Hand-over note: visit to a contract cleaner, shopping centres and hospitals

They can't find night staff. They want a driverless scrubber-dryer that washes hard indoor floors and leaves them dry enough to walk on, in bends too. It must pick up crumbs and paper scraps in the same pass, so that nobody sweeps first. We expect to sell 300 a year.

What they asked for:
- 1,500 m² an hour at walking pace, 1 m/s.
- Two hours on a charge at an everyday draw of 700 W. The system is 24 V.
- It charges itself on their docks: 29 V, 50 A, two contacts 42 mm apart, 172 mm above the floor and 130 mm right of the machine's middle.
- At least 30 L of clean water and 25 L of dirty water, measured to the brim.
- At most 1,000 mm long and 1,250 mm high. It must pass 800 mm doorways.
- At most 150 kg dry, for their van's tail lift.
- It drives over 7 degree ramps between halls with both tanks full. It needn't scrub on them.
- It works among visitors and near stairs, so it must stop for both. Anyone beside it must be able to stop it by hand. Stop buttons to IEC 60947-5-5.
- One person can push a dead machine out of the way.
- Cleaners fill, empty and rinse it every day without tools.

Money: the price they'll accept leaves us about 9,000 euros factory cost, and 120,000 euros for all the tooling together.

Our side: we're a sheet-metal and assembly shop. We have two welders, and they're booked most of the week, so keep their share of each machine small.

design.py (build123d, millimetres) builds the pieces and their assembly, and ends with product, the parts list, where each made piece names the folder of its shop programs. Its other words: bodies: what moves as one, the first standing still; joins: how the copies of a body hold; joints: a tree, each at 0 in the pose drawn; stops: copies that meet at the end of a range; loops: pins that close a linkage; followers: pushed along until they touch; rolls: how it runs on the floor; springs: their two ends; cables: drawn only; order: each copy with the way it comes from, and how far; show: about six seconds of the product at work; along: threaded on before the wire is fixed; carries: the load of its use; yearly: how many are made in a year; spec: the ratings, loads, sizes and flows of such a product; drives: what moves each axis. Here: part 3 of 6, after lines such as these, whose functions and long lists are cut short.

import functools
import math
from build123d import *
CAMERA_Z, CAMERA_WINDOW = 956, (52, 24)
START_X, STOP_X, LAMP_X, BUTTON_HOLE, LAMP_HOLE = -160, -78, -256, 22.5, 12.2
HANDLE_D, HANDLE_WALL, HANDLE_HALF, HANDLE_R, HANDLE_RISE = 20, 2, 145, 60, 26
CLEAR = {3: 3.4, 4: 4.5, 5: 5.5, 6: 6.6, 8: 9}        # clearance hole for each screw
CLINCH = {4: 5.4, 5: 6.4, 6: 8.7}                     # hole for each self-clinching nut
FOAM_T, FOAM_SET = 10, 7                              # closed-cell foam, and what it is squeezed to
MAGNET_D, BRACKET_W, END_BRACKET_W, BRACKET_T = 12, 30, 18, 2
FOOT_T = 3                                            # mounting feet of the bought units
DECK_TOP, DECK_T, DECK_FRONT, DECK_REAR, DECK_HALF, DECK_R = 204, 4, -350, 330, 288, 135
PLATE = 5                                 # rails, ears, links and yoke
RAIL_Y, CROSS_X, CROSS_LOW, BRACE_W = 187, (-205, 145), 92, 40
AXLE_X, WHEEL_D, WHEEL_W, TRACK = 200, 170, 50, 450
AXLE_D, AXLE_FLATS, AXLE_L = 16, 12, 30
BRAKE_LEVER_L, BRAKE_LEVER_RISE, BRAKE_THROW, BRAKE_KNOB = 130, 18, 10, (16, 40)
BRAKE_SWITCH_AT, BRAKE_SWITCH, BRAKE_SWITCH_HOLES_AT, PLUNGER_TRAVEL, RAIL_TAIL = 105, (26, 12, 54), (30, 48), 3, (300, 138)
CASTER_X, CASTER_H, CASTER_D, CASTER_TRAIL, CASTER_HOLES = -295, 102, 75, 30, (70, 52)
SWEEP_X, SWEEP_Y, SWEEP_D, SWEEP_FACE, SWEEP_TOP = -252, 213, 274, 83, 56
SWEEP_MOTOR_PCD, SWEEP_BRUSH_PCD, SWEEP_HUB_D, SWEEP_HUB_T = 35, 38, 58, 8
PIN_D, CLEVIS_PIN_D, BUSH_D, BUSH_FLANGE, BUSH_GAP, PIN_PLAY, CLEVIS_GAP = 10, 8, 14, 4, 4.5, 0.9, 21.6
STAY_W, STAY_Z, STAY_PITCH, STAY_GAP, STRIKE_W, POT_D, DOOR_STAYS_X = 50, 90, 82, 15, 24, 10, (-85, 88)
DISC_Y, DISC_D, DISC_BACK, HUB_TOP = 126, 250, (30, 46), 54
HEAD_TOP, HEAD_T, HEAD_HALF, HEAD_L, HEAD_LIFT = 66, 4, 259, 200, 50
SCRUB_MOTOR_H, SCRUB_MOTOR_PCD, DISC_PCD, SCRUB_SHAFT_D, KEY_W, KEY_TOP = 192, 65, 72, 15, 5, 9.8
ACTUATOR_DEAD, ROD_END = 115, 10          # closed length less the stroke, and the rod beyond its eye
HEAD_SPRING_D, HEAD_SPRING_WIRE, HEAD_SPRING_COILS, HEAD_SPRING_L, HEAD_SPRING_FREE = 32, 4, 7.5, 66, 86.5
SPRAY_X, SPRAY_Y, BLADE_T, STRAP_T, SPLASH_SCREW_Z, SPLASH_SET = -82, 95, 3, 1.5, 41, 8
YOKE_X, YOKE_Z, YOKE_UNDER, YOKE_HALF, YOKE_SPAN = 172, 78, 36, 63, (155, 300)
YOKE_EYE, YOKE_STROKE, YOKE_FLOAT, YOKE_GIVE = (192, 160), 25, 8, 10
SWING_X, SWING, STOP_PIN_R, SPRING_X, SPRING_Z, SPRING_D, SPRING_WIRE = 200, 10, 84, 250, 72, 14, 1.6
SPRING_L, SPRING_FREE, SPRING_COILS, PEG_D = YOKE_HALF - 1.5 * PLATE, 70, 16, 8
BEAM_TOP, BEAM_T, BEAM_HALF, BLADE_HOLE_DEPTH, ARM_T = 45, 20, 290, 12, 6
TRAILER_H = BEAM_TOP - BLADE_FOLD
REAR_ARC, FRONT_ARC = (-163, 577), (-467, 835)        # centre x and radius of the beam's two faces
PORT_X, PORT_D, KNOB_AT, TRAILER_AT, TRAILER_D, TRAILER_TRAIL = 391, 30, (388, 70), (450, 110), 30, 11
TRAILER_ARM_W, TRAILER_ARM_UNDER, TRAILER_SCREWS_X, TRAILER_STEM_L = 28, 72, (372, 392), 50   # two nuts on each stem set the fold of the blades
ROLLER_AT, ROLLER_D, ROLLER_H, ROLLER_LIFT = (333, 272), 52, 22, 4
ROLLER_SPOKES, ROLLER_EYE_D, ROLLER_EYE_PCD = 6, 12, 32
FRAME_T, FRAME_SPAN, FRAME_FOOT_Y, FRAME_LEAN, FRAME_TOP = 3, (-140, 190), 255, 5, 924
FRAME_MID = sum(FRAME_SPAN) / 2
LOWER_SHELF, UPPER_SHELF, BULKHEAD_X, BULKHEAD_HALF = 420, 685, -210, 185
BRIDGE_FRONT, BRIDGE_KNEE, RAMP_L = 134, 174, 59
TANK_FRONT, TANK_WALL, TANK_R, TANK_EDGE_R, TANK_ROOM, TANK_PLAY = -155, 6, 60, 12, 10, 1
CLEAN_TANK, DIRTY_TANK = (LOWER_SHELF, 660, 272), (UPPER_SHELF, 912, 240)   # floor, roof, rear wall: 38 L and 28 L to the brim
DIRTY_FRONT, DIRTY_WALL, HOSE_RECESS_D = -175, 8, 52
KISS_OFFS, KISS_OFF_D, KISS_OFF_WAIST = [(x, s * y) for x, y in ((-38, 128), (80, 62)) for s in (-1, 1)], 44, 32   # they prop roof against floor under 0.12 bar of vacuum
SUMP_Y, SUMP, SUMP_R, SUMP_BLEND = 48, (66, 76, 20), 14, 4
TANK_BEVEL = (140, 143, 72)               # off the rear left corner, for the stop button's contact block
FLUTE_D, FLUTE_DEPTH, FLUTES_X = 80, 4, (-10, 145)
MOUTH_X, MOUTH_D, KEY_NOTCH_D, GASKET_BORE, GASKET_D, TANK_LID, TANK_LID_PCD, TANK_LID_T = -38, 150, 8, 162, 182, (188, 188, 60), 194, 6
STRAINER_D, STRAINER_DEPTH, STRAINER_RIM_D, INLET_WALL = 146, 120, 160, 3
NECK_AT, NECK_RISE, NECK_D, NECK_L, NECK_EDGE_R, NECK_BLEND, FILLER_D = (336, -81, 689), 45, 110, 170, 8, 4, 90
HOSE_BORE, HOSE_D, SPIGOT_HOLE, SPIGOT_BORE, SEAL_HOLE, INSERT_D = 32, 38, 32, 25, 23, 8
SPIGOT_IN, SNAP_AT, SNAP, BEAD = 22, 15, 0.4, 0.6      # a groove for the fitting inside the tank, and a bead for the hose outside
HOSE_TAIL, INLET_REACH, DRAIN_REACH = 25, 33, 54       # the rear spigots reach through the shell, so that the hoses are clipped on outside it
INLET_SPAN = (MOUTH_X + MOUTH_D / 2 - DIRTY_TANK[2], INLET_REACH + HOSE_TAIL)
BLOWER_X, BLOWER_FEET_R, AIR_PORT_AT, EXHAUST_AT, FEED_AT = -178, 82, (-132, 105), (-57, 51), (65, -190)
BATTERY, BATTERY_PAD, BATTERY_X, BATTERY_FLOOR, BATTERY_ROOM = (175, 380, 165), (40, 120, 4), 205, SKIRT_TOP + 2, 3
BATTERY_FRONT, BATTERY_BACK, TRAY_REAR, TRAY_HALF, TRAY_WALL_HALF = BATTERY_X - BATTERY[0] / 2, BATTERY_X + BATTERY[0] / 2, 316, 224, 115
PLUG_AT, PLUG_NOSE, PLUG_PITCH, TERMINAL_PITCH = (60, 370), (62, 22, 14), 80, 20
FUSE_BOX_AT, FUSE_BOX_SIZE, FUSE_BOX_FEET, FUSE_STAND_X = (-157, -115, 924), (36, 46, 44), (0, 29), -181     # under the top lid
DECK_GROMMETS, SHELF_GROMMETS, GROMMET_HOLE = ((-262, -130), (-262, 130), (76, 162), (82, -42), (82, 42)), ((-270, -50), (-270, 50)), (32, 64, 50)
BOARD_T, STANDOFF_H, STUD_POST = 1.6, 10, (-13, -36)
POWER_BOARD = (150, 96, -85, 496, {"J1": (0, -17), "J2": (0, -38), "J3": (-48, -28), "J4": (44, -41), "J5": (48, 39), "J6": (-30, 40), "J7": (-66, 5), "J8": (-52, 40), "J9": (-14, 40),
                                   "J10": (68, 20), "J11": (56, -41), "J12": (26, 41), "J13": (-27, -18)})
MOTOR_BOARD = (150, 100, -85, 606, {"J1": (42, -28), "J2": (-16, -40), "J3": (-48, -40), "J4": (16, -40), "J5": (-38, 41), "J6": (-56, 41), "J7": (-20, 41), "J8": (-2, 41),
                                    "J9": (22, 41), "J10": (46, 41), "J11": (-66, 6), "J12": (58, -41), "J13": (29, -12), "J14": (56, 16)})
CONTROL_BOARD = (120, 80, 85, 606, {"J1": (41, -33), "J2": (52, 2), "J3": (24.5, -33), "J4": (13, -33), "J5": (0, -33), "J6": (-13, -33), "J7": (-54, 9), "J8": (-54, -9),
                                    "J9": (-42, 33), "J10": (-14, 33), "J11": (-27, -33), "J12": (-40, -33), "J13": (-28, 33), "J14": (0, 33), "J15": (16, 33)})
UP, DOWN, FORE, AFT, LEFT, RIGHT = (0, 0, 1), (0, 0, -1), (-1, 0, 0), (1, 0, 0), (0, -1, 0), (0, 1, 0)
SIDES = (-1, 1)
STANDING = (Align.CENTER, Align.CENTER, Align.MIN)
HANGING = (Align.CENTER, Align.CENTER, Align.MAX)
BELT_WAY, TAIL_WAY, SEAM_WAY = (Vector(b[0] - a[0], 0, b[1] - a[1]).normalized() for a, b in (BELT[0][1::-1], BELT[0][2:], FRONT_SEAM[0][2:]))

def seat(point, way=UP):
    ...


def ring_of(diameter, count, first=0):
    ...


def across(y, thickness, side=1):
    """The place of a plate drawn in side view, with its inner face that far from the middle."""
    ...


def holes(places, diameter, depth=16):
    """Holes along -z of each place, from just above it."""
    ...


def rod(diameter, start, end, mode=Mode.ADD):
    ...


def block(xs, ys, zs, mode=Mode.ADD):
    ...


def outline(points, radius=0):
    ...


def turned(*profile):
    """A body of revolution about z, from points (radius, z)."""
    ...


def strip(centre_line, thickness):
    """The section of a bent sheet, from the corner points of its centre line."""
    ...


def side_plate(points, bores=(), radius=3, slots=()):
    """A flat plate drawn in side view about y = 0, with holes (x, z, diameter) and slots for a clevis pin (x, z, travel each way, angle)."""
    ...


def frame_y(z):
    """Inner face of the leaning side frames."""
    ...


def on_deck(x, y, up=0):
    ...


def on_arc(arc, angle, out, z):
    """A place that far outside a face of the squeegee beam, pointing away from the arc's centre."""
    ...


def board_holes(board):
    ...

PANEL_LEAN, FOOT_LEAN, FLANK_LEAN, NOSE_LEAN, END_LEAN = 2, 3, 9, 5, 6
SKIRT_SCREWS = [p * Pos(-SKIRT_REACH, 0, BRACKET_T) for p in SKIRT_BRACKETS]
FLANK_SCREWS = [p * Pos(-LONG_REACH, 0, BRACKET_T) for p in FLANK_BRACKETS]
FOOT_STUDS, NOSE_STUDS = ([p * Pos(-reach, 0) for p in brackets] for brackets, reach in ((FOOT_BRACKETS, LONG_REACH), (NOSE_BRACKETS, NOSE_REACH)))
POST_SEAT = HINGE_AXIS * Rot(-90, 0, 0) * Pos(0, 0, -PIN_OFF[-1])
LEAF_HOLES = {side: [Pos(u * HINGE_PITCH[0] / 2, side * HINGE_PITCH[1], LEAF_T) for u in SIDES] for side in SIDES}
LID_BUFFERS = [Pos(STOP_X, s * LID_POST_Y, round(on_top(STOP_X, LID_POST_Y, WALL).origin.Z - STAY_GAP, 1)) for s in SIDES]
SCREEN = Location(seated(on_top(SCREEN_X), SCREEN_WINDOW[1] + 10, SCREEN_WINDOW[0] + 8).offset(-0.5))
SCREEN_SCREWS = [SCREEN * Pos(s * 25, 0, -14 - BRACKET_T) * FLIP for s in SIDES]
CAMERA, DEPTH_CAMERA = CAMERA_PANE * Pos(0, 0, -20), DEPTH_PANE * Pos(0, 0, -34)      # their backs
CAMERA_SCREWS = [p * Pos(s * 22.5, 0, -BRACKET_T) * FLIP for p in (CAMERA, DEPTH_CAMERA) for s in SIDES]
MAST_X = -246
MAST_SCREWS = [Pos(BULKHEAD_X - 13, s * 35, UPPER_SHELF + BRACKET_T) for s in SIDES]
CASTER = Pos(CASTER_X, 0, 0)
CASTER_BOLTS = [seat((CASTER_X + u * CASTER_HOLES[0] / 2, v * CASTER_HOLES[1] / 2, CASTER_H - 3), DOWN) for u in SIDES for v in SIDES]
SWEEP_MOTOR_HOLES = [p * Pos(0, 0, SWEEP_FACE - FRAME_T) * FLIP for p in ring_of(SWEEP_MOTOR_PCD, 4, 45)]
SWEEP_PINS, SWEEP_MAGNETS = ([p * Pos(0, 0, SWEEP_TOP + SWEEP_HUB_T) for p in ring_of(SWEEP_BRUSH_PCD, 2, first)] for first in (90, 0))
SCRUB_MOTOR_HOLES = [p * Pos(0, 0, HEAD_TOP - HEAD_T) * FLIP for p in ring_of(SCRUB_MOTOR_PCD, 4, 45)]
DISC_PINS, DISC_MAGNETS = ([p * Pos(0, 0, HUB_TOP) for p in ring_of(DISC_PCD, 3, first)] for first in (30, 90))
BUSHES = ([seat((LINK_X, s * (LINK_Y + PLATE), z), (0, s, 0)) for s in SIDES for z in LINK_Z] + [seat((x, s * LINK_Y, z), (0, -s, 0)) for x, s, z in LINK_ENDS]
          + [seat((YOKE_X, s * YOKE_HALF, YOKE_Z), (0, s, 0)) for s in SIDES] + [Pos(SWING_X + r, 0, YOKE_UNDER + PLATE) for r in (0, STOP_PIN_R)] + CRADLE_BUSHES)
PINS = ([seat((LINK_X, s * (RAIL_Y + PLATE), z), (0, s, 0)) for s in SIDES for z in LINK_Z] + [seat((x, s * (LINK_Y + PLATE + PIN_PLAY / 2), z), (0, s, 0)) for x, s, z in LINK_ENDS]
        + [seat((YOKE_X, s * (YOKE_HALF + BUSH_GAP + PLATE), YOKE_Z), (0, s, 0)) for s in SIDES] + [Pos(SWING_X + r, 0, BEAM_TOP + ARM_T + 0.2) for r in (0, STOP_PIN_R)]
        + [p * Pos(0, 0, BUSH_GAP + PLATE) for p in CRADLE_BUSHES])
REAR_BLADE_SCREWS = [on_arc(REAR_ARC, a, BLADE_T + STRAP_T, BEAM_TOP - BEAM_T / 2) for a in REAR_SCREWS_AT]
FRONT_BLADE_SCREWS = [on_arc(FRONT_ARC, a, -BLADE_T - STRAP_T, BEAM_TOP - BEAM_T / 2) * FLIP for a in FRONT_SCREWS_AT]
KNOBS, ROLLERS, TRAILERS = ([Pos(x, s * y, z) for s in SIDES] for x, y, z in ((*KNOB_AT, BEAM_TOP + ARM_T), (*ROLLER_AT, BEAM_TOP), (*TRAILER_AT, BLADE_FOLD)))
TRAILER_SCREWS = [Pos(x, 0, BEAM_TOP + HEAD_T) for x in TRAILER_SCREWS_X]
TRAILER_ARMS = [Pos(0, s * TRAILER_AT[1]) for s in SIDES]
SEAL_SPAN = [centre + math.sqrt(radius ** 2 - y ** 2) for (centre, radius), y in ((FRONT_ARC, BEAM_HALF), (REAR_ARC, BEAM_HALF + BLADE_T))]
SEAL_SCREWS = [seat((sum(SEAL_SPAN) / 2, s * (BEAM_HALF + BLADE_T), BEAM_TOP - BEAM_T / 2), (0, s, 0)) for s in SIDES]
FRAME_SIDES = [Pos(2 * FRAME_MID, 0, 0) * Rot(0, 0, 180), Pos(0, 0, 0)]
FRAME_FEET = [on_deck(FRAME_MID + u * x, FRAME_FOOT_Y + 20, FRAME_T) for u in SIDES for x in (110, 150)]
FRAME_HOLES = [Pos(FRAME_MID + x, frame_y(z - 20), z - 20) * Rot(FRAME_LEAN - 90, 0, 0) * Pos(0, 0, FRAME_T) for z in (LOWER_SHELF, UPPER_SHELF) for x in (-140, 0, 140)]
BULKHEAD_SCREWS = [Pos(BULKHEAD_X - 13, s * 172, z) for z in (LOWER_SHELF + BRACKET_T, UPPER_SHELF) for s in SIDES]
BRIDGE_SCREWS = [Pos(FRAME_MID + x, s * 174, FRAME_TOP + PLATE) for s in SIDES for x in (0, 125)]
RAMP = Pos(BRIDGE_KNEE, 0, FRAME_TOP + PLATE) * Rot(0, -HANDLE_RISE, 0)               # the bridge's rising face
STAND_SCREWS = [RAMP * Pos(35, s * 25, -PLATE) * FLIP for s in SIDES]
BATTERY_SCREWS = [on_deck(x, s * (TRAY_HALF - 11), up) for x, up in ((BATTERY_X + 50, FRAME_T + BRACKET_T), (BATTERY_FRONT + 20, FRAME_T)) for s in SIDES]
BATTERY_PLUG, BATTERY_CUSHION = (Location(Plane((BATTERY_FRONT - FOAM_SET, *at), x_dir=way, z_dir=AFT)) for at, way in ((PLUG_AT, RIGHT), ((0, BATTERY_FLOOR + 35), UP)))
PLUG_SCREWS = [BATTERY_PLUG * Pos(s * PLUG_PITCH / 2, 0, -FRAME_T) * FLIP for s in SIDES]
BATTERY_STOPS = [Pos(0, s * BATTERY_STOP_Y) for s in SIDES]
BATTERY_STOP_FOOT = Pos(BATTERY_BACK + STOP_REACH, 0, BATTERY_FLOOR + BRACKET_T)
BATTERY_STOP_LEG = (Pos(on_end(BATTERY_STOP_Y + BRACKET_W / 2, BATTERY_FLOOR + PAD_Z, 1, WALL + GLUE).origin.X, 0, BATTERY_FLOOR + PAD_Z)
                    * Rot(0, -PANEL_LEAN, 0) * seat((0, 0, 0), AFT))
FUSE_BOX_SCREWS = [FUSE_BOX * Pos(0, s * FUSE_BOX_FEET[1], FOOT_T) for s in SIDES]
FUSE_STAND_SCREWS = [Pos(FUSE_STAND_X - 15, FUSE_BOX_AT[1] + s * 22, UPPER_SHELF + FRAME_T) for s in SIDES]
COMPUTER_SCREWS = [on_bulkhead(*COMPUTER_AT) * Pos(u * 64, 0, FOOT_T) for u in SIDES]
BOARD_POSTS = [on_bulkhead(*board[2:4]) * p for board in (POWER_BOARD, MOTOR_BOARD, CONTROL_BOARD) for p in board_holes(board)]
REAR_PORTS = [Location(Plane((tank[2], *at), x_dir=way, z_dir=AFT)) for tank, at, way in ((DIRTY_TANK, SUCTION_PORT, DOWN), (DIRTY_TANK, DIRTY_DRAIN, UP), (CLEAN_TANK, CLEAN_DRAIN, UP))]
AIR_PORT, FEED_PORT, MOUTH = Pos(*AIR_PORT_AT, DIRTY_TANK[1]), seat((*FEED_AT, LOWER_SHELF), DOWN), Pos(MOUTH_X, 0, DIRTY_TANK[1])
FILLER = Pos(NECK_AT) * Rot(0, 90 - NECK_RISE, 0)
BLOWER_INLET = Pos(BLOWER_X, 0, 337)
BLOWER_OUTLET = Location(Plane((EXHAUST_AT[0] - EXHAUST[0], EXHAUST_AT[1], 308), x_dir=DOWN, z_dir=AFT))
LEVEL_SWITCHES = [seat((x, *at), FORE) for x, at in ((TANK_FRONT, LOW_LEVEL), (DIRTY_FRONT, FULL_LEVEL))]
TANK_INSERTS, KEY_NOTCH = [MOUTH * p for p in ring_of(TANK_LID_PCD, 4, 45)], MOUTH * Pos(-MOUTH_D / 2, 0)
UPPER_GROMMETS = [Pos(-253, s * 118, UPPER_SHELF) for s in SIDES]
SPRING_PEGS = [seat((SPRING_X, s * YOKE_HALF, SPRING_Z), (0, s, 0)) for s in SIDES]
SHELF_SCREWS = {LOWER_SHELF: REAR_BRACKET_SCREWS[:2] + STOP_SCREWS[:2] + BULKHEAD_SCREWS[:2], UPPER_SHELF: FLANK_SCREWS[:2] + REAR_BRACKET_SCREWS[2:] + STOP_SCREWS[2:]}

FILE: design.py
# ==== Squeegee
def make_lift_yoke():
    """It tips up about y and carries the upright swing pin"""
    y, z = YOKE_HALF - PLATE / 2, YOKE_UNDER + PLATE / 2
    with BuildPart() as part:
        with BuildSketch(Plane.YZ.offset(YOKE_SPAN[0])):
            add(strip([(-y, YOKE_Z + 16), (-y, z), (y, z), (y, YOKE_Z + 16)], PLATE))
        extrude(amount=YOKE_SPAN[1] - YOKE_SPAN[0], dir=AFT)
        holes(BUSHES[8:12], BUSH_D)
        holes(SPRING_PEGS, PEG_D)
    return part.part


def make_lift_lever():
    (x, z), foot = YOKE_EYE, YOKE_UNDER + PLATE
    front, rear = x - YOKE_FLOAT, x + YOKE_GIVE
    return side_plate([(157, foot), (174, foot), (178, 70), (rear + 8, z - 10), (rear + 8, z + 12), (front - 4, z + 12), (front - 9, z), (157, 70)], radius=2,
                      slots=[((front + rear) / 2, z, (rear - front) / 2, 0)])


def make_trailing_arm():
    """The beam's knobs sit in open slots, so that it pulls free on impact, castors and all"""
    knob_x, knob_y = KNOB_AT
    half = [(SWING_X - 18, 18), (SWING_X + 50, 38), (335, 38), (368, knob_y + 20), (knob_x + 16, knob_y + 20), (knob_x + 16, 26), (PORT_X - 26, 26)]
    with BuildPart() as part:
        with BuildSketch(Plane.XY.offset(BEAM_TOP)):
            add(outline([(x, -y) for x, y in half] + half[::-1], 5))
            with Locations(*[(knob_x + 12, s * knob_y) for s in SIDES]):
                SlotCenterToCenter(24, CLEAR[8], mode=Mode.SUBTRACT)
            with BuildLine(mode=Mode.PRIVATE):
                travel = CenterArc((SWING_X, 0), STOP_PIN_R, -SWING, 2 * SWING)
            SlotArc(travel, PIN_D + 0.3, mode=Mode.SUBTRACT)
        extrude(amount=ARM_T, dir=UP)
        holes([PINS[10]], PIN_D)
    return part.part


def make_trailer_arm():
    """Screwed on the beam, it carries a castor"""
    t, knee = HEAD_T, TRAILER_SCREWS_X[1] + 22
    low, high = BEAM_TOP + t / 2, TRAILER_ARM_UNDER + t / 2
    with BuildPart() as part:
        with BuildSketch(Plane.XZ):
            add(strip([(TRAILER_SCREWS_X[0] - 10, low), (knee, low), (knee, high), (TRAILER_AT[0] + 14, high)], t))
        extrude(amount=TRAILER_ARM_W / 2, both=True)
        holes(TRAILER_SCREWS, CLEAR[6])
        holes([Pos(TRAILER_AT[0], 0, TRAILER_ARM_UNDER + t)], CLEAR[8])
    return part.part


def make_spring_fin():
    foot = BEAM_TOP + ARM_T
    return side_plate([(SPRING_X - 20, foot), (SPRING_X + 20, foot), (SPRING_X + 12, SPRING_Z + 12), (SPRING_X - 12, SPRING_Z + 12)], [(SPRING_X, SPRING_Z, PEG_D)], 2)


def coil_spring(outer, wire, fitted):
    with BuildPart() as part:
        Cylinder(outer / 2, fitted, align=STANDING)
        Cylinder(outer / 2 - wire, fitted, align=STANDING, mode=Mode.SUBTRACT)
    return part.part


def make_centring_spring():
    return coil_spring(SPRING_D, SPRING_WIRE, SPRING_L)


def make_head_spring():
    return coil_spring(HEAD_SPRING_D, HEAD_SPRING_WIRE, HEAD_SPRING_L)


def make_squeegee_beam():
    with BuildPart() as part:
        with BuildSketch(Plane.XY.offset(BEAM_TOP)):
            with Locations((REAR_ARC[0], 0)):
                Circle(REAR_ARC[1])
            with Locations((FRONT_ARC[0], 0)):
                Circle(FRONT_ARC[1], mode=Mode.SUBTRACT)
            Rectangle(1000, 2 * BEAM_HALF, mode=Mode.INTERSECT)
        extrude(amount=BEAM_T, dir=DOWN)
        holes([Pos(PORT_X, 0, BEAM_TOP)], PORT_D, 30)
        holes(KNOBS, 8, 30)
        holes(ROLLERS + [arm * p for arm in TRAILER_ARMS for p in TRAILER_SCREWS], 6, 30)
        holes(SEAL_SCREWS, 4, BLADE_T + BLADE_HOLE_DEPTH)
        holes(REAR_BLADE_SCREWS + FRONT_BLADE_SCREWS, 5, BLADE_T + STRAP_T + BLADE_HOLE_DEPTH)
    return part.part


def arc_band(arc, inner, thickness, half_angle, low, high):
    """A strip that follows one face of the beam."""
    section = outline([(arc[1] + inner + u, z) for u, z in ((0, low), (thickness, low), (thickness, high), (0, high))])
    revolve(Pos(arc[0], 0) * Rot(0, 0, -half_angle) * (Plane.XZ * section), Axis((arc[0], 0, 0), UP), 2 * half_angle)


def make_rear_blade():
    with BuildPart() as part:
        arc_band(REAR_ARC, 0, BLADE_T, 35, 0, BEAM_TOP)
        for s in SIDES:  # the tips flare out toward the floor
            with BuildSketch(on_arc(REAR_ARC, s * 33, 0, 0)):
                add(outline([(s * u, z) for u, z in ((-26, 50), (-20, 26), (-4, 13), (24, 3), (24, 50))]))
            extrude(amount=10, both=True, mode=Mode.SUBTRACT)
        holes(REAR_BLADE_SCREWS, CLEAR[5])
    return part.part


def make_front_blade():
    with BuildPart() as part:
        arc_band(FRONT_ARC, -BLADE_T, BLADE_T, 21, 0, BEAM_TOP)
        with Locations(*[on_arc(FRONT_ARC, a, 0, 0) for a in range(-15, 16, 5)]):  # notches let the water in
            Box(6, 16, 20, mode=Mode.SUBTRACT)
        holes(FRONT_BLADE_SCREWS, CLEAR[5])
    return part.part


def make_end_seal():
    """It shuts the end of the channel between the blades, so that the air comes in by the notches."""
    with BuildPart() as part:
        block(SEAL_SPAN, (-BLADE_T / 2, BLADE_T / 2), (0, BEAM_TOP))
        holes([across(BEAM_HALF, BLADE_T).inverse() * SEAL_SCREWS[1]], CLEAR[4])
    return part.part


def make_rear_strap():
    with BuildPart() as part:
        arc_band(REAR_ARC, BLADE_T, STRAP_T, 29.5, BEAM_TOP - BEAM_T, BEAM_TOP)
        holes(REAR_BLADE_SCREWS, CLEAR[5])
    return part.part


def make_front_strap():
    with BuildPart() as part:
        arc_band(FRONT_ARC, -BLADE_T - STRAP_T, STRAP_T, 19.5, BEAM_TOP - BEAM_T, BEAM_TOP)
        holes(FRONT_BLADE_SCREWS, CLEAR[5])
    return part.part


def make_suction_stub():
    r, seat_r = HOSE_BORE / 2, PORT_D / 2 - 0.04
    with BuildPart() as part:
        turned((13, -12), (seat_r - 0.5, -12), (seat_r, -11), (seat_r, 0), (r, 0), (r, 35), (13, 35))
    return part.part


def make_end_roller():
    r = ROLLER_D / 2
    with BuildPart() as part:
        turned((5.1, 0), (r, 0), (r, ROLLER_H - 2), (r - 2, ROLLER_H), (5.6, ROLLER_H), (5.1, ROLLER_H - 0.5))
        holes([Pos(0, 0, ROLLER_H) * p for p in ring_of(ROLLER_EYE_PCD, ROLLER_SPOKES, 30)], ROLLER_EYE_D, ROLLER_H)
    return part.part


def make_roller_sleeve():
    top = ROLLER_LIFT + ROLLER_H + 0.3
    with BuildPart() as part:
        turned((3.2, 0), (8.5, 0), (8.5, ROLLER_LIFT), (5, ROLLER_LIFT), (5, top - 0.4), (4.6, top), (3.2, top))
    return part.part

# ==== Tower frame: bent sheet, bolted
def make_side_frame():
    low, high, mid = DECK_TOP + FRAME_T / 2, FRAME_TOP - FRAME_T / 2, FRAME_T / 2 / math.cos(math.radians(FRAME_LEAN))
    with BuildPart() as part:
        with BuildSketch(Plane.YZ.offset(FRAME_MID)):
            add(strip([(FRAME_FOOT_Y + 31, low), (frame_y(low) + mid, low), (frame_y(high) + mid, high), (158, high)], FRAME_T))
        extrude(amount=FRAME_SPAN[1] - FRAME_MID, both=True)
        with BuildSketch(on_deck(FRAME_MID, FRAME_FOOT_Y) * Rot(90 + FRAME_LEAN, 0, 0)):  # the arch between the feet, and two windows
            RectangleRounded(190, 320, 30)
            with Locations((0, 335), (0, 592)):
                RectangleRounded(220, 170, 30)
        extrude(amount=36, both=True, mode=Mode.SUBTRACT)
        holes(FRAME_FEET + FRAME_HOLES, CLEAR[6])
        holes([FRAME_SIDES[k // 2] * p for k, p in enumerate(BRIDGE_SCREWS)], CLINCH[6])
        holes([side * p for side, p in zip(FRAME_SIDES, FLANK_SCREWS[2:])], CLINCH[5])
    return part.part


def shelf(top, front, rear, radius):
    """A tank shelf with a flange turned down against each side frame."""
    z, inset = top - FRAME_T / 2, FRAME_T / 2 / math.cos(math.radians(FRAME_LEAN))
    flange = [(frame_y(top - 32) - inset, top - 32), (frame_y(z) - inset, z)]
    with BuildPart() as part:
        with BuildSketch(Plane.YZ.offset(FRAME_MID)):
            add(strip(flange + [(-y, height) for y, height in flange[::-1]], FRAME_T))
        extrude(amount=FRAME_SPAN[1] - FRAME_MID, both=True)
        with BuildSketch(Plane.XY.offset(top)) as plate:
            with Locations(((front + rear) / 2, 0)):
                Rectangle(rear - front, 2 * round(frame_y(top) - 9))
            fillet(plate.vertices().group_by(Axis.X)[0], radius)
            fillet(plate.vertices().group_by(Axis.X)[-1], TANK_R)
        extrude(amount=-FRAME_T)
        holes([Pos(BLOWER_X, 0, top)], HOSE_D + 10)
        holes([side * p for side in FRAME_SIDES for p in FRAME_HOLES], CLINCH[6])
        holes(SHELF_SCREWS[top], CLINCH[5])
    return part.part


def make_lower_shelf():
    with BuildPart() as part:
        add(shelf(LOWER_SHELF, -322, 300, 90))
        holes([Pos(*at, LOWER_SHELF) for at in SHELF_GROMMETS], GROMMET_HOLE[1])
        holes([Pos(*FEED_AT, LOWER_SHELF)], 34)
        holes(FOOT_STUDS, CLEAR[5])
    return part.part


def make_upper_shelf():
    with BuildPart() as part:
        add(shelf(UPPER_SHELF, -305, 276, 130))
        holes(UPPER_GROMMETS, GROMMET_HOLE[0])
        holes(FUSE_STAND_SCREWS, CLINCH[5])
        holes(BULKHEAD_SCREWS[2:] + MAST_SCREWS + NOSE_STUDS, CLEAR[5])
        holes([Pos(DIRTY_TANK[2] + TANK_ROOM + FILLER_D / 2, NECK_AT[1], UPPER_SHELF)], FILLER_D)  # the filler neck rises through this notch
        with BuildSketch(Pos(DIRTY_TANK[2], SUMP_Y, UPPER_SHELF)):  # the tank's sump hangs in this notch
            RectangleRounded(2 * (SUMP[0] + TANK_ROOM), SUMP[1] + 2 * TANK_ROOM, TANK_EDGE_R)
        extrude(amount=-FRAME_T, mode=Mode.SUBTRACT)
    return part.part


def make_bulkhead():
    t = BRACKET_T
    x, low, high = BULKHEAD_X + t / 2, LOWER_SHELF + t / 2, UPPER_SHELF - FRAME_T - t / 2
    with BuildPart() as part:
        with BuildSketch(Plane.XZ):
            add(strip([(x - 23, low), (x, low), (x, high), (x - 23, high)], t))
        extrude(amount=BULKHEAD_HALF, both=True)
        holes(BULKHEAD_SCREWS[:2], CLEAR[5])
        holes(BULKHEAD_SCREWS[2:] + MAST_SCREWS + NOSE_STUDS, CLINCH[5])
        holes(BOARD_POSTS, 4.2)
        holes(COMPUTER_SCREWS, CLINCH[4])
    return part.part


def make_camera_mast():
    t = BRACKET_T
    back, top_x = (DEPTH_CAMERA * Pos(0, 0, -t / 2)).position, CAMERA.position.X + t / 2
    slope = [(x, back.Z - (x - back.X) * BELT_WAY.X / BELT_WAY.Z) for x in (MAST_X, top_x)]
    with BuildPart() as part:
        with BuildSketch(Plane.XZ):
            add(strip([(MAST_X + 33, UPPER_SHELF + t / 2), (MAST_X, UPPER_SHELF + t / 2), *slope, (top_x, CAMERA_Z + 16)], t))
        extrude(amount=48, both=True)
        holes(MAST_SCREWS, CLEAR[5])
        holes(CAMERA_SCREWS, CLEAR[3], 4)
        holes([CAMERA], 14, 4)
    return part.part


def make_handle_bridge():
    z, end = FRAME_TOP + PLATE / 2, (RAMP * Pos(RAMP_L, 0, -PLATE / 2)).position
    knee = end.X - (end.Z - z) / math.tan(math.radians(HANDLE_RISE))
    half = [(BRIDGE_FRONT, 102), (FRAME_MID - 15, 102), (FRAME_MID - 15, 186), (BRIDGE_KNEE - 6, 186), (BRIDGE_KNEE - 6, 162), (260, 162)]
    with BuildPart() as part:
        with BuildSketch(Plane.XZ):
            add(strip([(0, z), (knee, z), (end.X, end.Z)], PLATE))
        extrude(amount=200, both=True)
        extrude(outline(half + [(x, -y) for x, y in half[::-1]], 4), 1000, dir=UP, mode=Mode.INTERSECT)
        holes(BRIDGE_SCREWS, CLEAR[6])
        holes(STAND_SCREWS, CLEAR[4])
    return part.part


def make_hinge_post():
    """It stands on the bridge, and reaches forward under the sweep of the lid's tail."""
    x, leg = BRIDGE_FRONT + 10, [(POST_SEAT * Pos(0, -down, -PLATE / 2)).position for down in (52, 5)]
    with BuildPart() as part:
        with BuildSketch(Plane.XZ):
            add(strip([(x, FRAME_TOP + PLATE), (x, FRAME_TOP + 45), *[(p.X, p.Z) for p in leg]], PLATE))
        extrude(amount=25, both=True)
        holes([POST_SEAT * p for p in LEAF_HOLES[-1]], 4)
    return part.part


def make_lid_post():
    """Its buffer takes a blow on the stop button."""
    x, top = FRAME_MID - 5, LID_BUFFERS[0].position.Z
    with BuildPart() as part:
        with BuildSketch(Plane.XZ):
            add(strip([(x, FRAME_TOP + PLATE), (x, FRAME_TOP + 45), (STOP_X + 28, top - PLATE / 2), (STOP_X - 10, top - PLATE / 2)], PLATE))
        extrude(amount=12, both=True)
        holes([Pos(STOP_X, 0, top)], 4, 8)
    return part.part


def make_screen_stand():
    t = BRACKET_T
    corners = [RAMP * Pos(23, 0, t / 2), RAMP * Pos(53, 0, t / 2), SCREEN * Pos(0, -30, -14 - t / 2), SCREEN * Pos(0, 20, -14 - t / 2)]
    with BuildPart() as part:
        with BuildSketch(Plane.XZ):
            add(strip([(p.position.X, p.position.Z) for p in corners], t))
        extrude(amount=40, both=True)
        holes(STAND_SCREWS, CLINCH[4], 9)
        holes(SCREEN_SCREWS, CLEAR[4], 4)
    return part.part


def make_battery_tray():
    """A table as high as the rear skirt. Its front wall carries the plug."""
    t, wall = FRAME_T, BATTERY_FRONT - FOAM_SET
    half = [(TRAY_HALF, DECK_TOP + t / 2), *(((BATTERY[1] + t) / 2, z) for z in (DECK_TOP + t / 2, BATTERY_FLOOR - t / 2))]
    with BuildPart() as part:
        with BuildSketch(Plane.YZ.offset(BATTERY_FRONT)):
            add(strip(half + [(-y, z) for y, z in half[::-1]], t))
        extrude(amount=TRAY_REAR - BATTERY_FRONT, dir=AFT)
        with BuildSketch(Plane.XZ):
            add(strip([(BATTERY_X, BATTERY_FLOOR - t / 2), (wall - t / 2, BATTERY_FLOOR - t / 2), (wall - t / 2, PLUG_AT[1] + 22)], t))
        extrude(amount=TRAY_WALL_HALF, both=True)
        with BuildSketch(BATTERY_PLUG):
            RectangleRounded(PLUG_NOSE[0] + 2, PLUG_NOSE[1] + 2, 2)
        extrude(amount=-t, mode=Mode.SUBTRACT)
        with BuildSketch(*[Pos(TRAY_REAR, p.position.Y, BATTERY_FLOOR) for p in SKIRT_SCREWS[4::2]]):  # the way to the rear skirt's screws
            SlotOverall(32, 16)
        extrude(amount=-t, mode=Mode.SUBTRACT)
        holes(PLUG_SCREWS, CLEAR[4])
        holes(BATTERY_SCREWS, CLEAR[6])
        holes([stop * BATTERY_STOP_FOOT for stop in BATTERY_STOPS], CLINCH[5])
    return part.part


def make_battery_strap():
    """A hoop that guides the pack onto its plug and keeps it on the tray."""
    t = BRACKET_T
    foot, y = DECK_TOP + FRAME_T + t / 2, BATTERY[1] / 2 + BATTERY_ROOM + t / 2
    half = [(TRAY_HALF, foot), (y, foot), (y, BATTERY_FLOOR + BATTERY[2] + BATTERY_ROOM)]
    with BuildPart() as part:
        with BuildSketch(Plane.YZ.offset(BATTERY_SCREWS[0].position.X)):
            add(strip(half + [(-y, z) for y, z in half[::-1]], t))
        extrude(amount=20, both=True)
        holes(BATTERY_SCREWS[:2], CLEAR[6])
    return part.part


def make_battery_stop():
    """Its front leg holds the pack against the pad, and its rear leg takes a screw of the door."""
    t = BRACKET_T
    front, low, leg = BATTERY_BACK + t / 2, BATTERY_FLOOR + t / 2, (BATTERY_STOP_LEG * Pos(0, 0, -t / 2)).position
    with BuildPart() as part:
        with BuildSketch(Plane.XZ):
            add(strip([(front, BATTERY_FLOOR + 13), (front, low), *((leg.X - (z - leg.Z) * math.tan(math.radians(PANEL_LEAN)), z) for z in (low, leg.Z + 9))], t))
        extrude(amount=BRACKET_W / 2, both=True)
        holes([BATTERY_STOP_FOOT], CLEAR[6], 4)
        holes([BATTERY_STOP_LEG], CLINCH[4], 4)
    return part.part


def make_fuse_stand():
    """It rises ahead of the dirty tank and holds the fuse box over its roof."""
    t, (x, y, z) = FRAME_T, FUSE_BOX_AT
    with BuildPart() as part:
        with BuildSketch(Plane.XZ.offset(-y)):
            add(strip([(FUSE_STAND_X - 23, UPPER_SHELF + t / 2), (FUSE_STAND_X, UPPER_SHELF + t / 2), (FUSE_STAND_X, z - t / 2), (x + 12, z - t / 2)], t))
        extrude(amount=FUSE_BOX_FEET[1] + 7, both=True)
        holes(FUSE_STAND_SCREWS, CLEAR[5])
        holes(FUSE_BOX_SCREWS, CLINCH[4])
    return part.part


def make_battery_pad():
    with BuildPart() as part:
        with BuildSketch():
            RectangleRounded(*BATTERY_PAD)
        extrude(amount=-FOAM_T)
    return part.part


# ==== Tanks: rotomoulded polyethylene with spin-welded spigots
def tank_block(tank, front, inset):
    """A tank before its floor and roof edges are rounded. Its sides follow the frame."""
    floor, roof, rear = tank[0] + inset, tank[1] - inset, tank[2] - inset
    half = [(frame_y(z) - TANK_ROOM - inset, z) for z in (floor, roof)]
    with BuildPart(mode=Mode.PRIVATE) as part:
        with BuildSketch(Plane.YZ.offset(rear)):
            add(outline(half + [(-y, z) for y, z in half[::-1]]))
        extrude(amount=rear - front - inset, dir=FORE)
        fillet(part.edges().filter_by_position(Axis.Z, floor + 1, roof - 1), TANK_R - inset)
    return part.part


def clean_body(inset):
    """Flutes stiffen the sides, the floor and the roof."""
    (floor, roof, rear), out = CLEAN_TANK, FLUTE_D / 2 - FLUTE_DEPTH
    with BuildPart() as part:
        add(tank_block(CLEAN_TANK, TANK_FRONT, inset))
        fillet(part.faces().filter_by(Plane.XY).edges(), TANK_EDGE_R - inset)
        for side in SIDES:
            for share in (1 / 3, 2 / 3):
                z = floor + share * (roof - floor)
                y = side * (frame_y(z) - TANK_ROOM + out)
                rod(FLUTE_D + 2 * inset, (TANK_FRONT - 10, y, z), (rear + 10, y, z), Mode.SUBTRACT)
        for x in FLUTES_X:
            for z in (floor - out, roof + out):
                rod(FLUTE_D + 2 * inset, (x, -DECK_HALF, z), (x, DECK_HALF, z), Mode.SUBTRACT)
        tank = part.part
        with BuildPart() as neck:
            rod(NECK_D - 2 * inset, *[(FILLER * Pos(0, 0, -depth)).position for depth in (NECK_L, inset)])
            fillet(neck.edges().sort_by(Axis.X)[-1], NECK_EDGE_R - inset)
        fillet(new_edges(tank, neck.part, combined=part.part), NECK_BLEND + inset)
    return part.part


def recovery_body(inset):
    """Four hollow columns join roof and floor and break the slosh. The floor drains into a sump, and the air hose rises in a recess."""
    floor, roof, rear = DIRTY_TANK
    middle, wide, waist = (floor + roof) / 2, KISS_OFF_D / 2 + inset, KISS_OFF_WAIST / 2 + inset
    along, aside, down = TANK_BEVEL
    bevel = Plane((rear - along, TANK_ROOM - frame_y(roof), roof), z_dir=(1 / along, -1 / aside, 1 / down))
    with BuildPart() as part:
        add(tank_block(DIRTY_TANK, DIRTY_FRONT, inset))
        rod(HOSE_RECESS_D + 2 * inset, (BLOWER_X, 0, floor), (BLOWER_X, 0, roof), Mode.SUBTRACT)
        fillet(part.edges(Select.LAST).filter_by(Axis.Z).group_by(Axis.X)[0], 2 * TANK_EDGE_R - inset)
        with Locations(*[(x, y, middle) for x, y in KISS_OFFS]):
            Cone(waist, wide, roof - middle, align=STANDING, mode=Mode.SUBTRACT)
            Cone(wide, waist, roof - middle, align=HANGING, mode=Mode.SUBTRACT)
        with BuildPart() as sump:
            block((rear - SUMP[0] + inset, rear - inset), [SUMP_Y + s * (SUMP[1] / 2 - inset) for s in SIDES], (floor - SUMP[2] + inset, middle))
            fillet(sump.edges().filter_by_position(Axis.X, 0, rear - inset - 1), SUMP_R - inset)
        underside = part.faces().filter_by(Plane.XY).sort_by(Axis.Z)[1]
        fillet(underside.edges().sort_by_distance((rear - SUMP[0] / 2, SUMP_Y, floor))[:5], SUMP_BLEND + inset)
        fillet(part.faces().filter_by(Plane.XY).edges().filter_by_position(Axis.X, DIRTY_FRONT, rear - SUMP[0] - 2 * SUMP_BLEND), TANK_EDGE_R - inset)  # it runs on round the sump
        split(bisect_by=bevel.offset(-inset), keep=Keep.BOTTOM)
    return part.part


def make_clean_tank():
    with BuildPart() as part:
        add(clean_body(0))
        add(clean_body(TANK_WALL), mode=Mode.SUBTRACT)
        holes(REAR_PORTS[2:], SPIGOT_HOLE, 8)
        holes([FILLER], FILLER_D, 8)
        holes([FEED_PORT, LEVEL_SWITCHES[0]], SEAL_HOLE, 8)
    return part.part


def make_recovery_tank():
    through = DIRTY_WALL + 2
    with BuildPart() as part:
        add(recovery_body(0))
        add(recovery_body(DIRTY_WALL), mode=Mode.SUBTRACT)
        holes(REAR_PORTS[:2] + [AIR_PORT], SPIGOT_HOLE, through)
        holes([MOUTH], MOUTH_D, through)
        holes([KEY_NOTCH], KEY_NOTCH_D, through)
        holes(TANK_INSERTS, INSERT_D, through)
        holes(LEVEL_SWITCHES[1:], SEAL_HOLE, through)
    return part.part


def hose_tail(reach):
    """The profile of a spigot from its flange outward, for a hose that starts that far from the flange."""
    r, end = HOSE_BORE / 2, reach + HOSE_TAIL
    return (22, 0), (22, 3), (r, 3), (r, end - 6), (r + BEAD, end - 4.5), (r + BEAD, end - 3), (r - BEAD, end), (SPIGOT_BORE / 2, end)


def make_hose_spigot():
    r = SPIGOT_HOLE / 2 - 0.05
    with BuildPart() as part:
        turned((SPIGOT_BORE / 2, -SPIGOT_IN), (r - 0.8, -SPIGOT_IN), (r, 2 - SPIGOT_IN), (r, -SNAP_AT - 2), (r - SNAP, -SNAP_AT - 1), (r - SNAP, 1 - SNAP_AT), (r, 2 - SNAP_AT), (r, 0),
               *hose_tail(0))
    return part.part


def make_drain_spigot():
    r = SPIGOT_HOLE / 2 - 0.05
    with BuildPart() as part:
        turned((SPIGOT_BORE / 2, -TANK_WALL), (r - 0.8, -TANK_WALL), (r, 1 - TANK_WALL), (r, 0), *hose_tail(DRAIN_REACH))
    return part.part


def make_inlet_pipe():
    """It leads the dirty water forward under the roof, to the window of the strainer."""
    with BuildPart() as part:
        add(ring(SPIGOT_HOLE - 2 * INLET_WALL, SPIGOT_HOLE, *INLET_SPAN))
    return part.part


def make_feed_spigot():
    """It is pushed into a sealing grommet from below, once the tank has been slid in."""
    with BuildPart() as part:
        turned((3.25, -12), (6.5, -12), (8, -9), (8, 2), (12, 2), (12, 5), (5, 5), (5, 20), (4.4, 22), (3.25, 22))
    return part.part


def make_tank_lid():
    with BuildPart() as part:
        with BuildSketch():
            RectangleRounded(*TANK_LID)
        extrude(amount=TANK_LID_T)
        holes([Pos(0, 0, TANK_LID_T) * p for p in ring_of(TANK_LID_PCD, 4, 45)], CLEAR[5])
    return part.part


def make_lid_gasket():
    """A plain ring inside the circle of the lid's screws."""
    with BuildPart() as part:
        with BuildSketch():
            Circle(GASKET_D / 2)
            Circle(GASKET_BORE / 2, mode=Mode.SUBTRACT)
        extrude(amount=-FOAM_T)
    return part.part


# ==== Circuit boards
def bare_board(board):
    with BuildPart() as part:
        Box(*board[:2], BOARD_T, align=STANDING)
        holes([Pos(0, 0, BOARD_T) * p for p in board_holes(board)], 3.2)
    return part.part


def make_power_board():
    return bare_board(POWER_BOARD)


def make_motor_board():
    return bare_board(MOTOR_BOARD)


def make_control_board():
    return bare_board(CONTROL_BOARD)


# ==== Standard parts
def hex_socket(across_flats, top, depth):
    with BuildSketch(Plane.XY.offset(top), mode=Mode.PRIVATE) as sketch:
        RegularPolygon(across_flats / 2, 6, major_radius=False)
    extrude(sketch.sketch, -depth, mode=Mode.SUBTRACT)


@functools.cache
def button_screw(d, length):
    head, high, key = {3: (5.7, 1.65, 2), 4: (7.6, 2.2, 2.5), 5: (9.5, 2.75, 3), 6: (10.5, 3.3, 4), 8: (14, 4.4, 5)}[d]
    with BuildPart() as part:
        turned((0, -length), (d / 2, -length), (d / 2, 0), (head / 2, 0), (0.46 * head, 0.4 * high), (0.22 * head + 0.4, high), (0, high))
        hex_socket(key, high, 0.6 * high)
    return part.part


@functools.cache
def cap_screw(d, length):
    head, key = {5: (8.5, 4), 6: (10, 5)}[d]
    with BuildPart() as part:
        turned((0, -length), (d / 2, -length), (d / 2, 0), (head / 2, 0), (head / 2, d), (0, d))
        hex_socket(key, d, d / 2)
    return part.part


def make_shoulder_screw():
    """DIN 923 M5 x 2.5. Its shoulder stands on z = 0."""
    with BuildPart() as part:
        turned((0, -7), (2.5, -7), (2.5, 0), (3.5, 0), (3.5, 2.5), (5.5, 2.5), (5.5, 5.2), (0, 5.2))
        block((-6, 6), (-0.6, 0.6), (3.9, 5.2), Mode.SUBTRACT)
    return part.part


@functools.cache
def nut(d, across_flats, high):
    with BuildPart() as part:
        with BuildSketch():
            RegularPolygon(across_flats / 2, 6, major_radius=False)
            Circle(d / 2, mode=Mode.SUBTRACT)
        extrude(amount=high)
    return part.part


@functools.cache
def ring(bore, outer, low, high):
    with BuildPart() as part:
        turned((bore / 2, low), (outer / 2, low), (outer / 2, high), (bore / 2, high))
    return part.part


@functools.cache
def e_clip(groove, outer, thickness):
    with BuildPart() as part:
        add(ring(groove, outer, 0, thickness))
        block((0, outer), (-0.42 * groove, 0.42 * groove), (0, thickness), Mode.SUBTRACT)
    return part.part


@functools.cache
def clinch_nut(d):
    outer, high = {4: (7.9, 2), 5: (8.7, 2), 6: (11, 4)}[d]
    with BuildPart() as part:
        turned((d / 2, -0.9), (CLINCH[d] / 2, -0.9), (CLINCH[d] / 2, 0), (outer / 2, 0), (outer / 2, high), (d / 2, high))
    return part.part


def make_tank_insert():
    """Closed below, so that no air passes its thread. The lid stops on its collar."""
    r = INSERT_D / 2
    with BuildPart() as part:
        turned((0, -DIRTY_WALL), (r, -DIRTY_WALL), (r, 0), (r + 1, 0), (r + 1, FOAM_SET), (2.5, FOAM_SET), (2.5, -3), (0, -3))
    return part.part


@functools.cache
def stud_plug(diameter):
    """A pot magnet or a rubber buffer on its M4 stud."""
    r = diameter / 2
    with BuildPart() as part:
        turned((0, -6), (2, -6), (2, 0), (r, 0), (r, STAY_GAP - 1.4), (r - 1.4, STAY_GAP), (0, STAY_GAP))
    return part.part


def make_tank_pad():
    with BuildPart() as part:
        Cone(8.4, 10, 8, align=HANGING)
    return part.part


def make_shelf_dam():
    """It keeps what is spilt round the tank out of the dry bay."""
    with BuildPart() as part:
        Box(6, 2 * BULKHEAD_HALF + 24, 12, align=STANDING)
    return part.part


def make_set_screw():
    with BuildPart() as part:
        Cylinder(2.5, 8, align=HANGING)
        hex_socket(2.5, 0, 3)
    return part.part


@functools.cache
def star_knob(d, length, outer):
    with BuildPart() as part:
        turned((0, -length), (d / 2, -length), (d / 2, 0), (1.1 * d, 0), (1.1 * d, 1.5 * d), (outer / 2, 1.8 * d), (outer / 2, 3 * d), (0, 3 * d))
        holes([Pos(0, 0, 3 * d) * p for p in ring_of(1.15 * outer, 6)], 0.35 * outer, 2 * d)
    return part.part


@functools.cache
def grommet(hole, sheet, wall=2):
    r = hole / 2
    with BuildPart() as part:
        turned((r - wall, 2), (r + 3, 2), (r + 3, 0), (r, 0), (r, -sheet), (r + 1.5, -sheet), (r, -sheet - 2), (r - wall, -sheet - 2))
    return part.part


HUB_GAP = (TRACK - WHEEL_W) / 2 - RAIL_Y - PLATE


def make_hub_stator():
    """Shaft, winding, encoder and brake of a hub motor. Its shoulder is on z = 0, and its lead leaves through the shaft."""
    with BuildPart() as part:
        turned((3.75, -AXLE_L), (AXLE_D / 2, -AXLE_L), (AXLE_D / 2, 0), (12.5, 0), (12.5, HUB_GAP + 10), (56, HUB_GAP + 10), (56, HUB_GAP + 38),
               (10, HUB_GAP + 38), (10, HUB_GAP + 46), (0, HUB_GAP + 46), (0, 0), (3.75, 0))
        for s in SIDES:
            block((s * AXLE_FLATS / 2, s * AXLE_D), (-10, 10), (-AXLE_L, 0), Mode.SUBTRACT)
    return part.part


def make_brake_lever():
    """Pressed down from under the rear skirt, it cams the brake off and stays there, so that the robot can be pushed without power."""
    knob_d, knob_l = BRAKE_KNOB
    with BuildPart() as part:
        add(ring(25.1, 40, 0.1, 3.1))
        block((16, BRAKE_LEVER_L - knob_l + 5), (-7, 7), (0.1, 3.1))
        rod(knob_d, (BRAKE_LEVER_L - knob_l, 0, 1.6), (BRAKE_LEVER_L, 0, 1.6))
    return part.part


def make_brake_switch():
    """The raised lever holds it closed; a released brake opens both stop channels."""
    width, thick, high = BRAKE_SWITCH
    with BuildPart() as part:
        block((-width / 2, width / 2), (-thick / 2, thick / 2), (12, high))
        rod(7.1, (0, 0, 12), (0, 0, 26), Mode.SUBTRACT)
        holes([seat((0, thick / 2, z), RIGHT) for z in BRAKE_SWITCH_HOLES_AT], CLEAR[4])
    return part.part


def make_brake_plunger():
    """Its roller is drawn fast to it"""
    with BuildPart() as part:
        rod(7, (0, 0, 5), (0, 0, 24))
        rod(10, *[(0, s * BRAKE_SWITCH[1] / 2, 5) for s in SIDES])
    return part.part


def make_hub_wheel():
    """Its tread is soft rubber, whose fine sipes are not drawn"""
    r, z, w = WHEEL_D / 2, HUB_GAP, WHEEL_W
    with BuildPart() as part:
        turned((12.55, z), (24, z), (28, z + 3), (66, z + 3), (66, z), (r - 4, z), (r, z + 5), (r, z + w - 5), (r - 4, z + w), (66, z + w), (66, z + w - 3), (28, z + w - 3),
               (24, z + w), (0, z + w), (0, z + 46.1), (10.05, z + 46.1), (10.05, z + 38.1), (20, z + 38.1), (22, z + 42), (56.6, z + 42), (56.6, z + 7), (22, z + 7), (20, z + 9.9), (12.55, z + 9.9))
    return part.part


def make_caster_plate():
    with BuildPart() as part:
        with BuildSketch(Plane.XY.offset(CASTER_H)):
            RectangleRounded(CASTER_HOLES[0] + 22, CASTER_HOLES[1] + 22, 8)
        extrude(amount=-3)
        turned((0, CASTER_H - 3), (8, CASTER_H - 3), (8, CASTER_H - 17.1), (13, CASTER_H - 17.1), (13, CASTER_H - 20), (0, CASTER_H - 20))
        holes([CASTER.inverse() * p for p in CASTER_BOLTS], CLEAR[8])
    return part.part


def caster_fork(top, crown_d, crown_h, king_d, wheel_d, wheel_w, trail):
    inner, axle = wheel_w / 2 + 0.3, wheel_d / 8
    with BuildPart() as part:
        add(ring(king_d + 0.1, crown_d, top - crown_h, top - 0.05))
        cheek = outline([(-0.3 * crown_d, top - crown_h + 2), (0.35 * crown_d, top - crown_h + 2), (trail + axle, wheel_d / 2), (trail + axle, wheel_d / 2 - axle), (trail - axle, wheel_d / 2 - axle)])
        for s in SIDES:
            extrude(Plane.XZ.offset(s * inner) * cheek, crown_d / 18, dir=(0, -s, 0))
        rod(axle, (trail, -inner, wheel_d / 2), (trail, inner, wheel_d / 2))
    return part.part


def caster_wheel(diameter, width):
    r, w, bore = diameter / 2, width / 2, diameter / 16 + 0.05
    with BuildPart() as part:
        turned((bore, -w), (r - 2, -w), (r, 3 - w), (r, w - 3), (r - 2, w), (bore, w))
    return part.part


def make_trailer_stem():
    top = TRAILER_H
    with BuildPart() as part:
        turned((0, top + TRAILER_STEM_L), (4, top + TRAILER_STEM_L), (4, top), (11, top), (11, top - 3), (4, top - 3), (4, top - 9.1), (6, top - 9.1), (6, top - 11), (0, top - 11))
    return part.part


def make_sweeper_motor():
    z = SWEEP_FACE
    with BuildPart() as part:
        turned((4.05, z - 2), (10, z - 2), (10, z), (21, z), (21, z + 38), (19, z + 38), (19, z + 95), (0, z + 95), (0, z + 14.1), (6.1, z + 14.1), (6.1, z + 9.9), (4.05, z + 9.9))
        holes(SWEEP_MOTOR_HOLES, 3, 11)
    return part.part


def make_sweeper_shaft():
    z = SWEEP_FACE
    with BuildPart() as part:
        turned((0, SWEEP_TOP + 2), (3.99, SWEEP_TOP + 2), (3.99, z + 10), (6, z + 10), (6, z + 14), (0, z + 14))
        block((3, 5), (-4, 4), (SWEEP_TOP, z - 5), Mode.SUBTRACT)
    return part.part


def make_side_brush_ring():
    with BuildPart() as part:
        add(ring(20, SWEEP_HUB_D - 4, SWEEP_TOP - 2, SWEEP_TOP))
        holes(SWEEP_PINS, PEG_D + 0.5)
    return part.part


def make_side_brush():
    """Each tuft is drawn as a solid cone"""
    root, tip = Vector(42, 0, SWEEP_TOP - 8), Vector(SWEEP_D / 2 - 5, 0, 7)
    with BuildPart() as part:
        turned((0, SWEEP_TOP), (44, SWEEP_TOP), (56, SWEEP_TOP - 7), (48, SWEEP_TOP - 20), (30, SWEEP_TOP - 20), (28, SWEEP_TOP - 6), (0, SWEEP_TOP - 6))
        with Locations(*[Rot(0, 0, 12 * k) * seat(root, tip - root) for k in range(30)]):
            Cone(3.9, 12.8, (tip - root).length, align=STANDING)
        split(bisect_by=Plane.XY)
        add(ring(20, SWEEP_HUB_D - 4, SWEEP_TOP - 2, SWEEP_TOP), mode=Mode.SUBTRACT)
        holes(SWEEP_PINS, PEG_D + 0.5)
    return part.part


def make_scrub_motor():
    z = HEAD_TOP
    with BuildPart() as part:
        turned((10.05, z - 3), (22.5, z - 3), (22.5, z), (41, z), (41, z + 70), (45, z + 72), (45, z + SCRUB_MOTOR_H - 12), (40, z + SCRUB_MOTOR_H), (0, z + SCRUB_MOTOR_H),
               (0, z + 30.1), (15.1, z + 30.1), (15.1, z + 19.9), (10.05, z + 19.9))
        holes(SCRUB_MOTOR_HOLES, 6, 19)
    return part.part

def make_scrub_shaft():
    z, r, end = HEAD_TOP, SCRUB_SHAFT_D / 2 - 0.01, DISC_BACK[0] + 1
    with BuildPart() as part:
        turned((3, end), (r, end), (r, HUB_TOP), (10, HUB_TOP), (10, z + 20), (15, z + 20), (15, z + 30), (0, z + 30), (0, end + 18), (3, end + 18))
        block((5, KEY_TOP - 0.3), (0.01 - KEY_W / 2, KEY_W / 2 - 0.01), (end + 2, HUB_TOP - 2))
    return part.part


def make_brush_ring():
    with BuildPart() as part:
        add(ring(50, 90, DISC_BACK[1] - 2, DISC_BACK[1]))
        holes(DISC_PINS, PEG_D + 1)
    return part.part


def make_disc_brush():
    """The nozzles drip into a trough in its back, and holes lead the water down between the tufts, which are drawn as blocks"""
    (low, high), r, trough = DISC_BACK, DISC_D / 2, round(math.hypot(SPRAY_X, DISC_Y - SPRAY_Y))
    with BuildPart() as part:
        turned((25, high - 2), (45, high - 2), (45, high), (trough - 10, high), (trough - 7, high - 9), (trough + 10, high - 9), (trough + 10, high), (r - 8, high),
               (r - 5, high - 3), (r - 5, low), (r - 9, low), (r, 0), (60, 0), (62, low), (48, low), (46, high - 8), (25, high - 8))
        with Locations(*ring_of(190, 24)):  # gaps between the rows of tufts
            Box(80, 4, low, align=STANDING, mode=Mode.SUBTRACT)
        holes([Pos(0, 0, high) * p for p in ring_of(2 * trough + 11, 6)], 8, high)
        holes(DISC_PINS, PEG_D + 1, 24)
    return part.part


def actuator_case(stroke, motor_side):
    """Its eye lies on the y axis and its rod points down. The motor lies beside the tube."""
    end = 16 - ACTUATOR_DEAD - stroke
    with BuildPart() as part:
        block((-10, 10), (-10.3, 10.3), (-18, 10))
        with BuildSketch(Pos(0, 0, -18) * Rot(0, 0, motor_side) * Pos(21, 0)):
            SlotCenterToCenter(42, 40)
        extrude(amount=-32)
        rod(34, (0, 0, -50), (0, 0, end))
        with Locations(Pos(0, 0, -50) * Rot(0, 0, motor_side) * Pos(42, 0)):
            Cylinder(18, 62, align=HANGING)
        rod(20.7, (0, 0, -52), (0, 0, end), Mode.SUBTRACT)
        rod(CLEVIS_PIN_D + 0.1, (0, -11, 0), (0, 11, 0), Mode.SUBTRACT)
    return part.part


def actuator_rod(stroke):
    with BuildPart() as part:
        rod(20.6, (0, 0, -ROD_END), (0, 0, ACTUATOR_DEAD + stroke - 52))
        rod(CLEVIS_PIN_D + 0.1, (0, -11, 0), (0, 11, 0), Mode.SUBTRACT)
    return part.part


# ==== Bought water and air parts
def feet(reach, width):
    """A unit's mounting foot, with a hole at each end."""
    u, v = reach
    Box(2 * u + 12 if u else width, 2 * v + 12 if v else width, FOOT_T, align=STANDING)
    holes([Pos(s * u, s * v, FOOT_T) for s in SIDES], CLEAR[4])


def make_blower():
    foot, top = DECK_TOP + 15, BLOWER_INLET.position.Z + 3
    with BuildPart() as part:
        turned((0, foot), (45, foot), (45, top - 55), (68, top - 55), (68, top - 8), (60, top), (HOSE_BORE / 2, top), (HOSE_BORE / 2, top + 22), (13, top + 22), (13, top - 20), (0, top - 20))
        mouth = (Pos(25 - BLOWER_X, 0, 0) * BLOWER_OUTLET).position
        rod(HOSE_BORE, (0, mouth.Y, mouth.Z), mouth)
        rod(28, (40, mouth.Y, mouth.Z), mouth, Mode.SUBTRACT)
        with Locations(*[Pos(0, 0, foot) * p for p in ring_of(BLOWER_FEET_R + 48, 3)]):
            Box(BLOWER_FEET_R - 30, 20, FOOT_T, align=STANDING)
        holes([Pos(0, 0, foot + FOOT_T) * p for p in ring_of(2 * BLOWER_FEET_R, 3)], CLEAR[5])
    return part.part
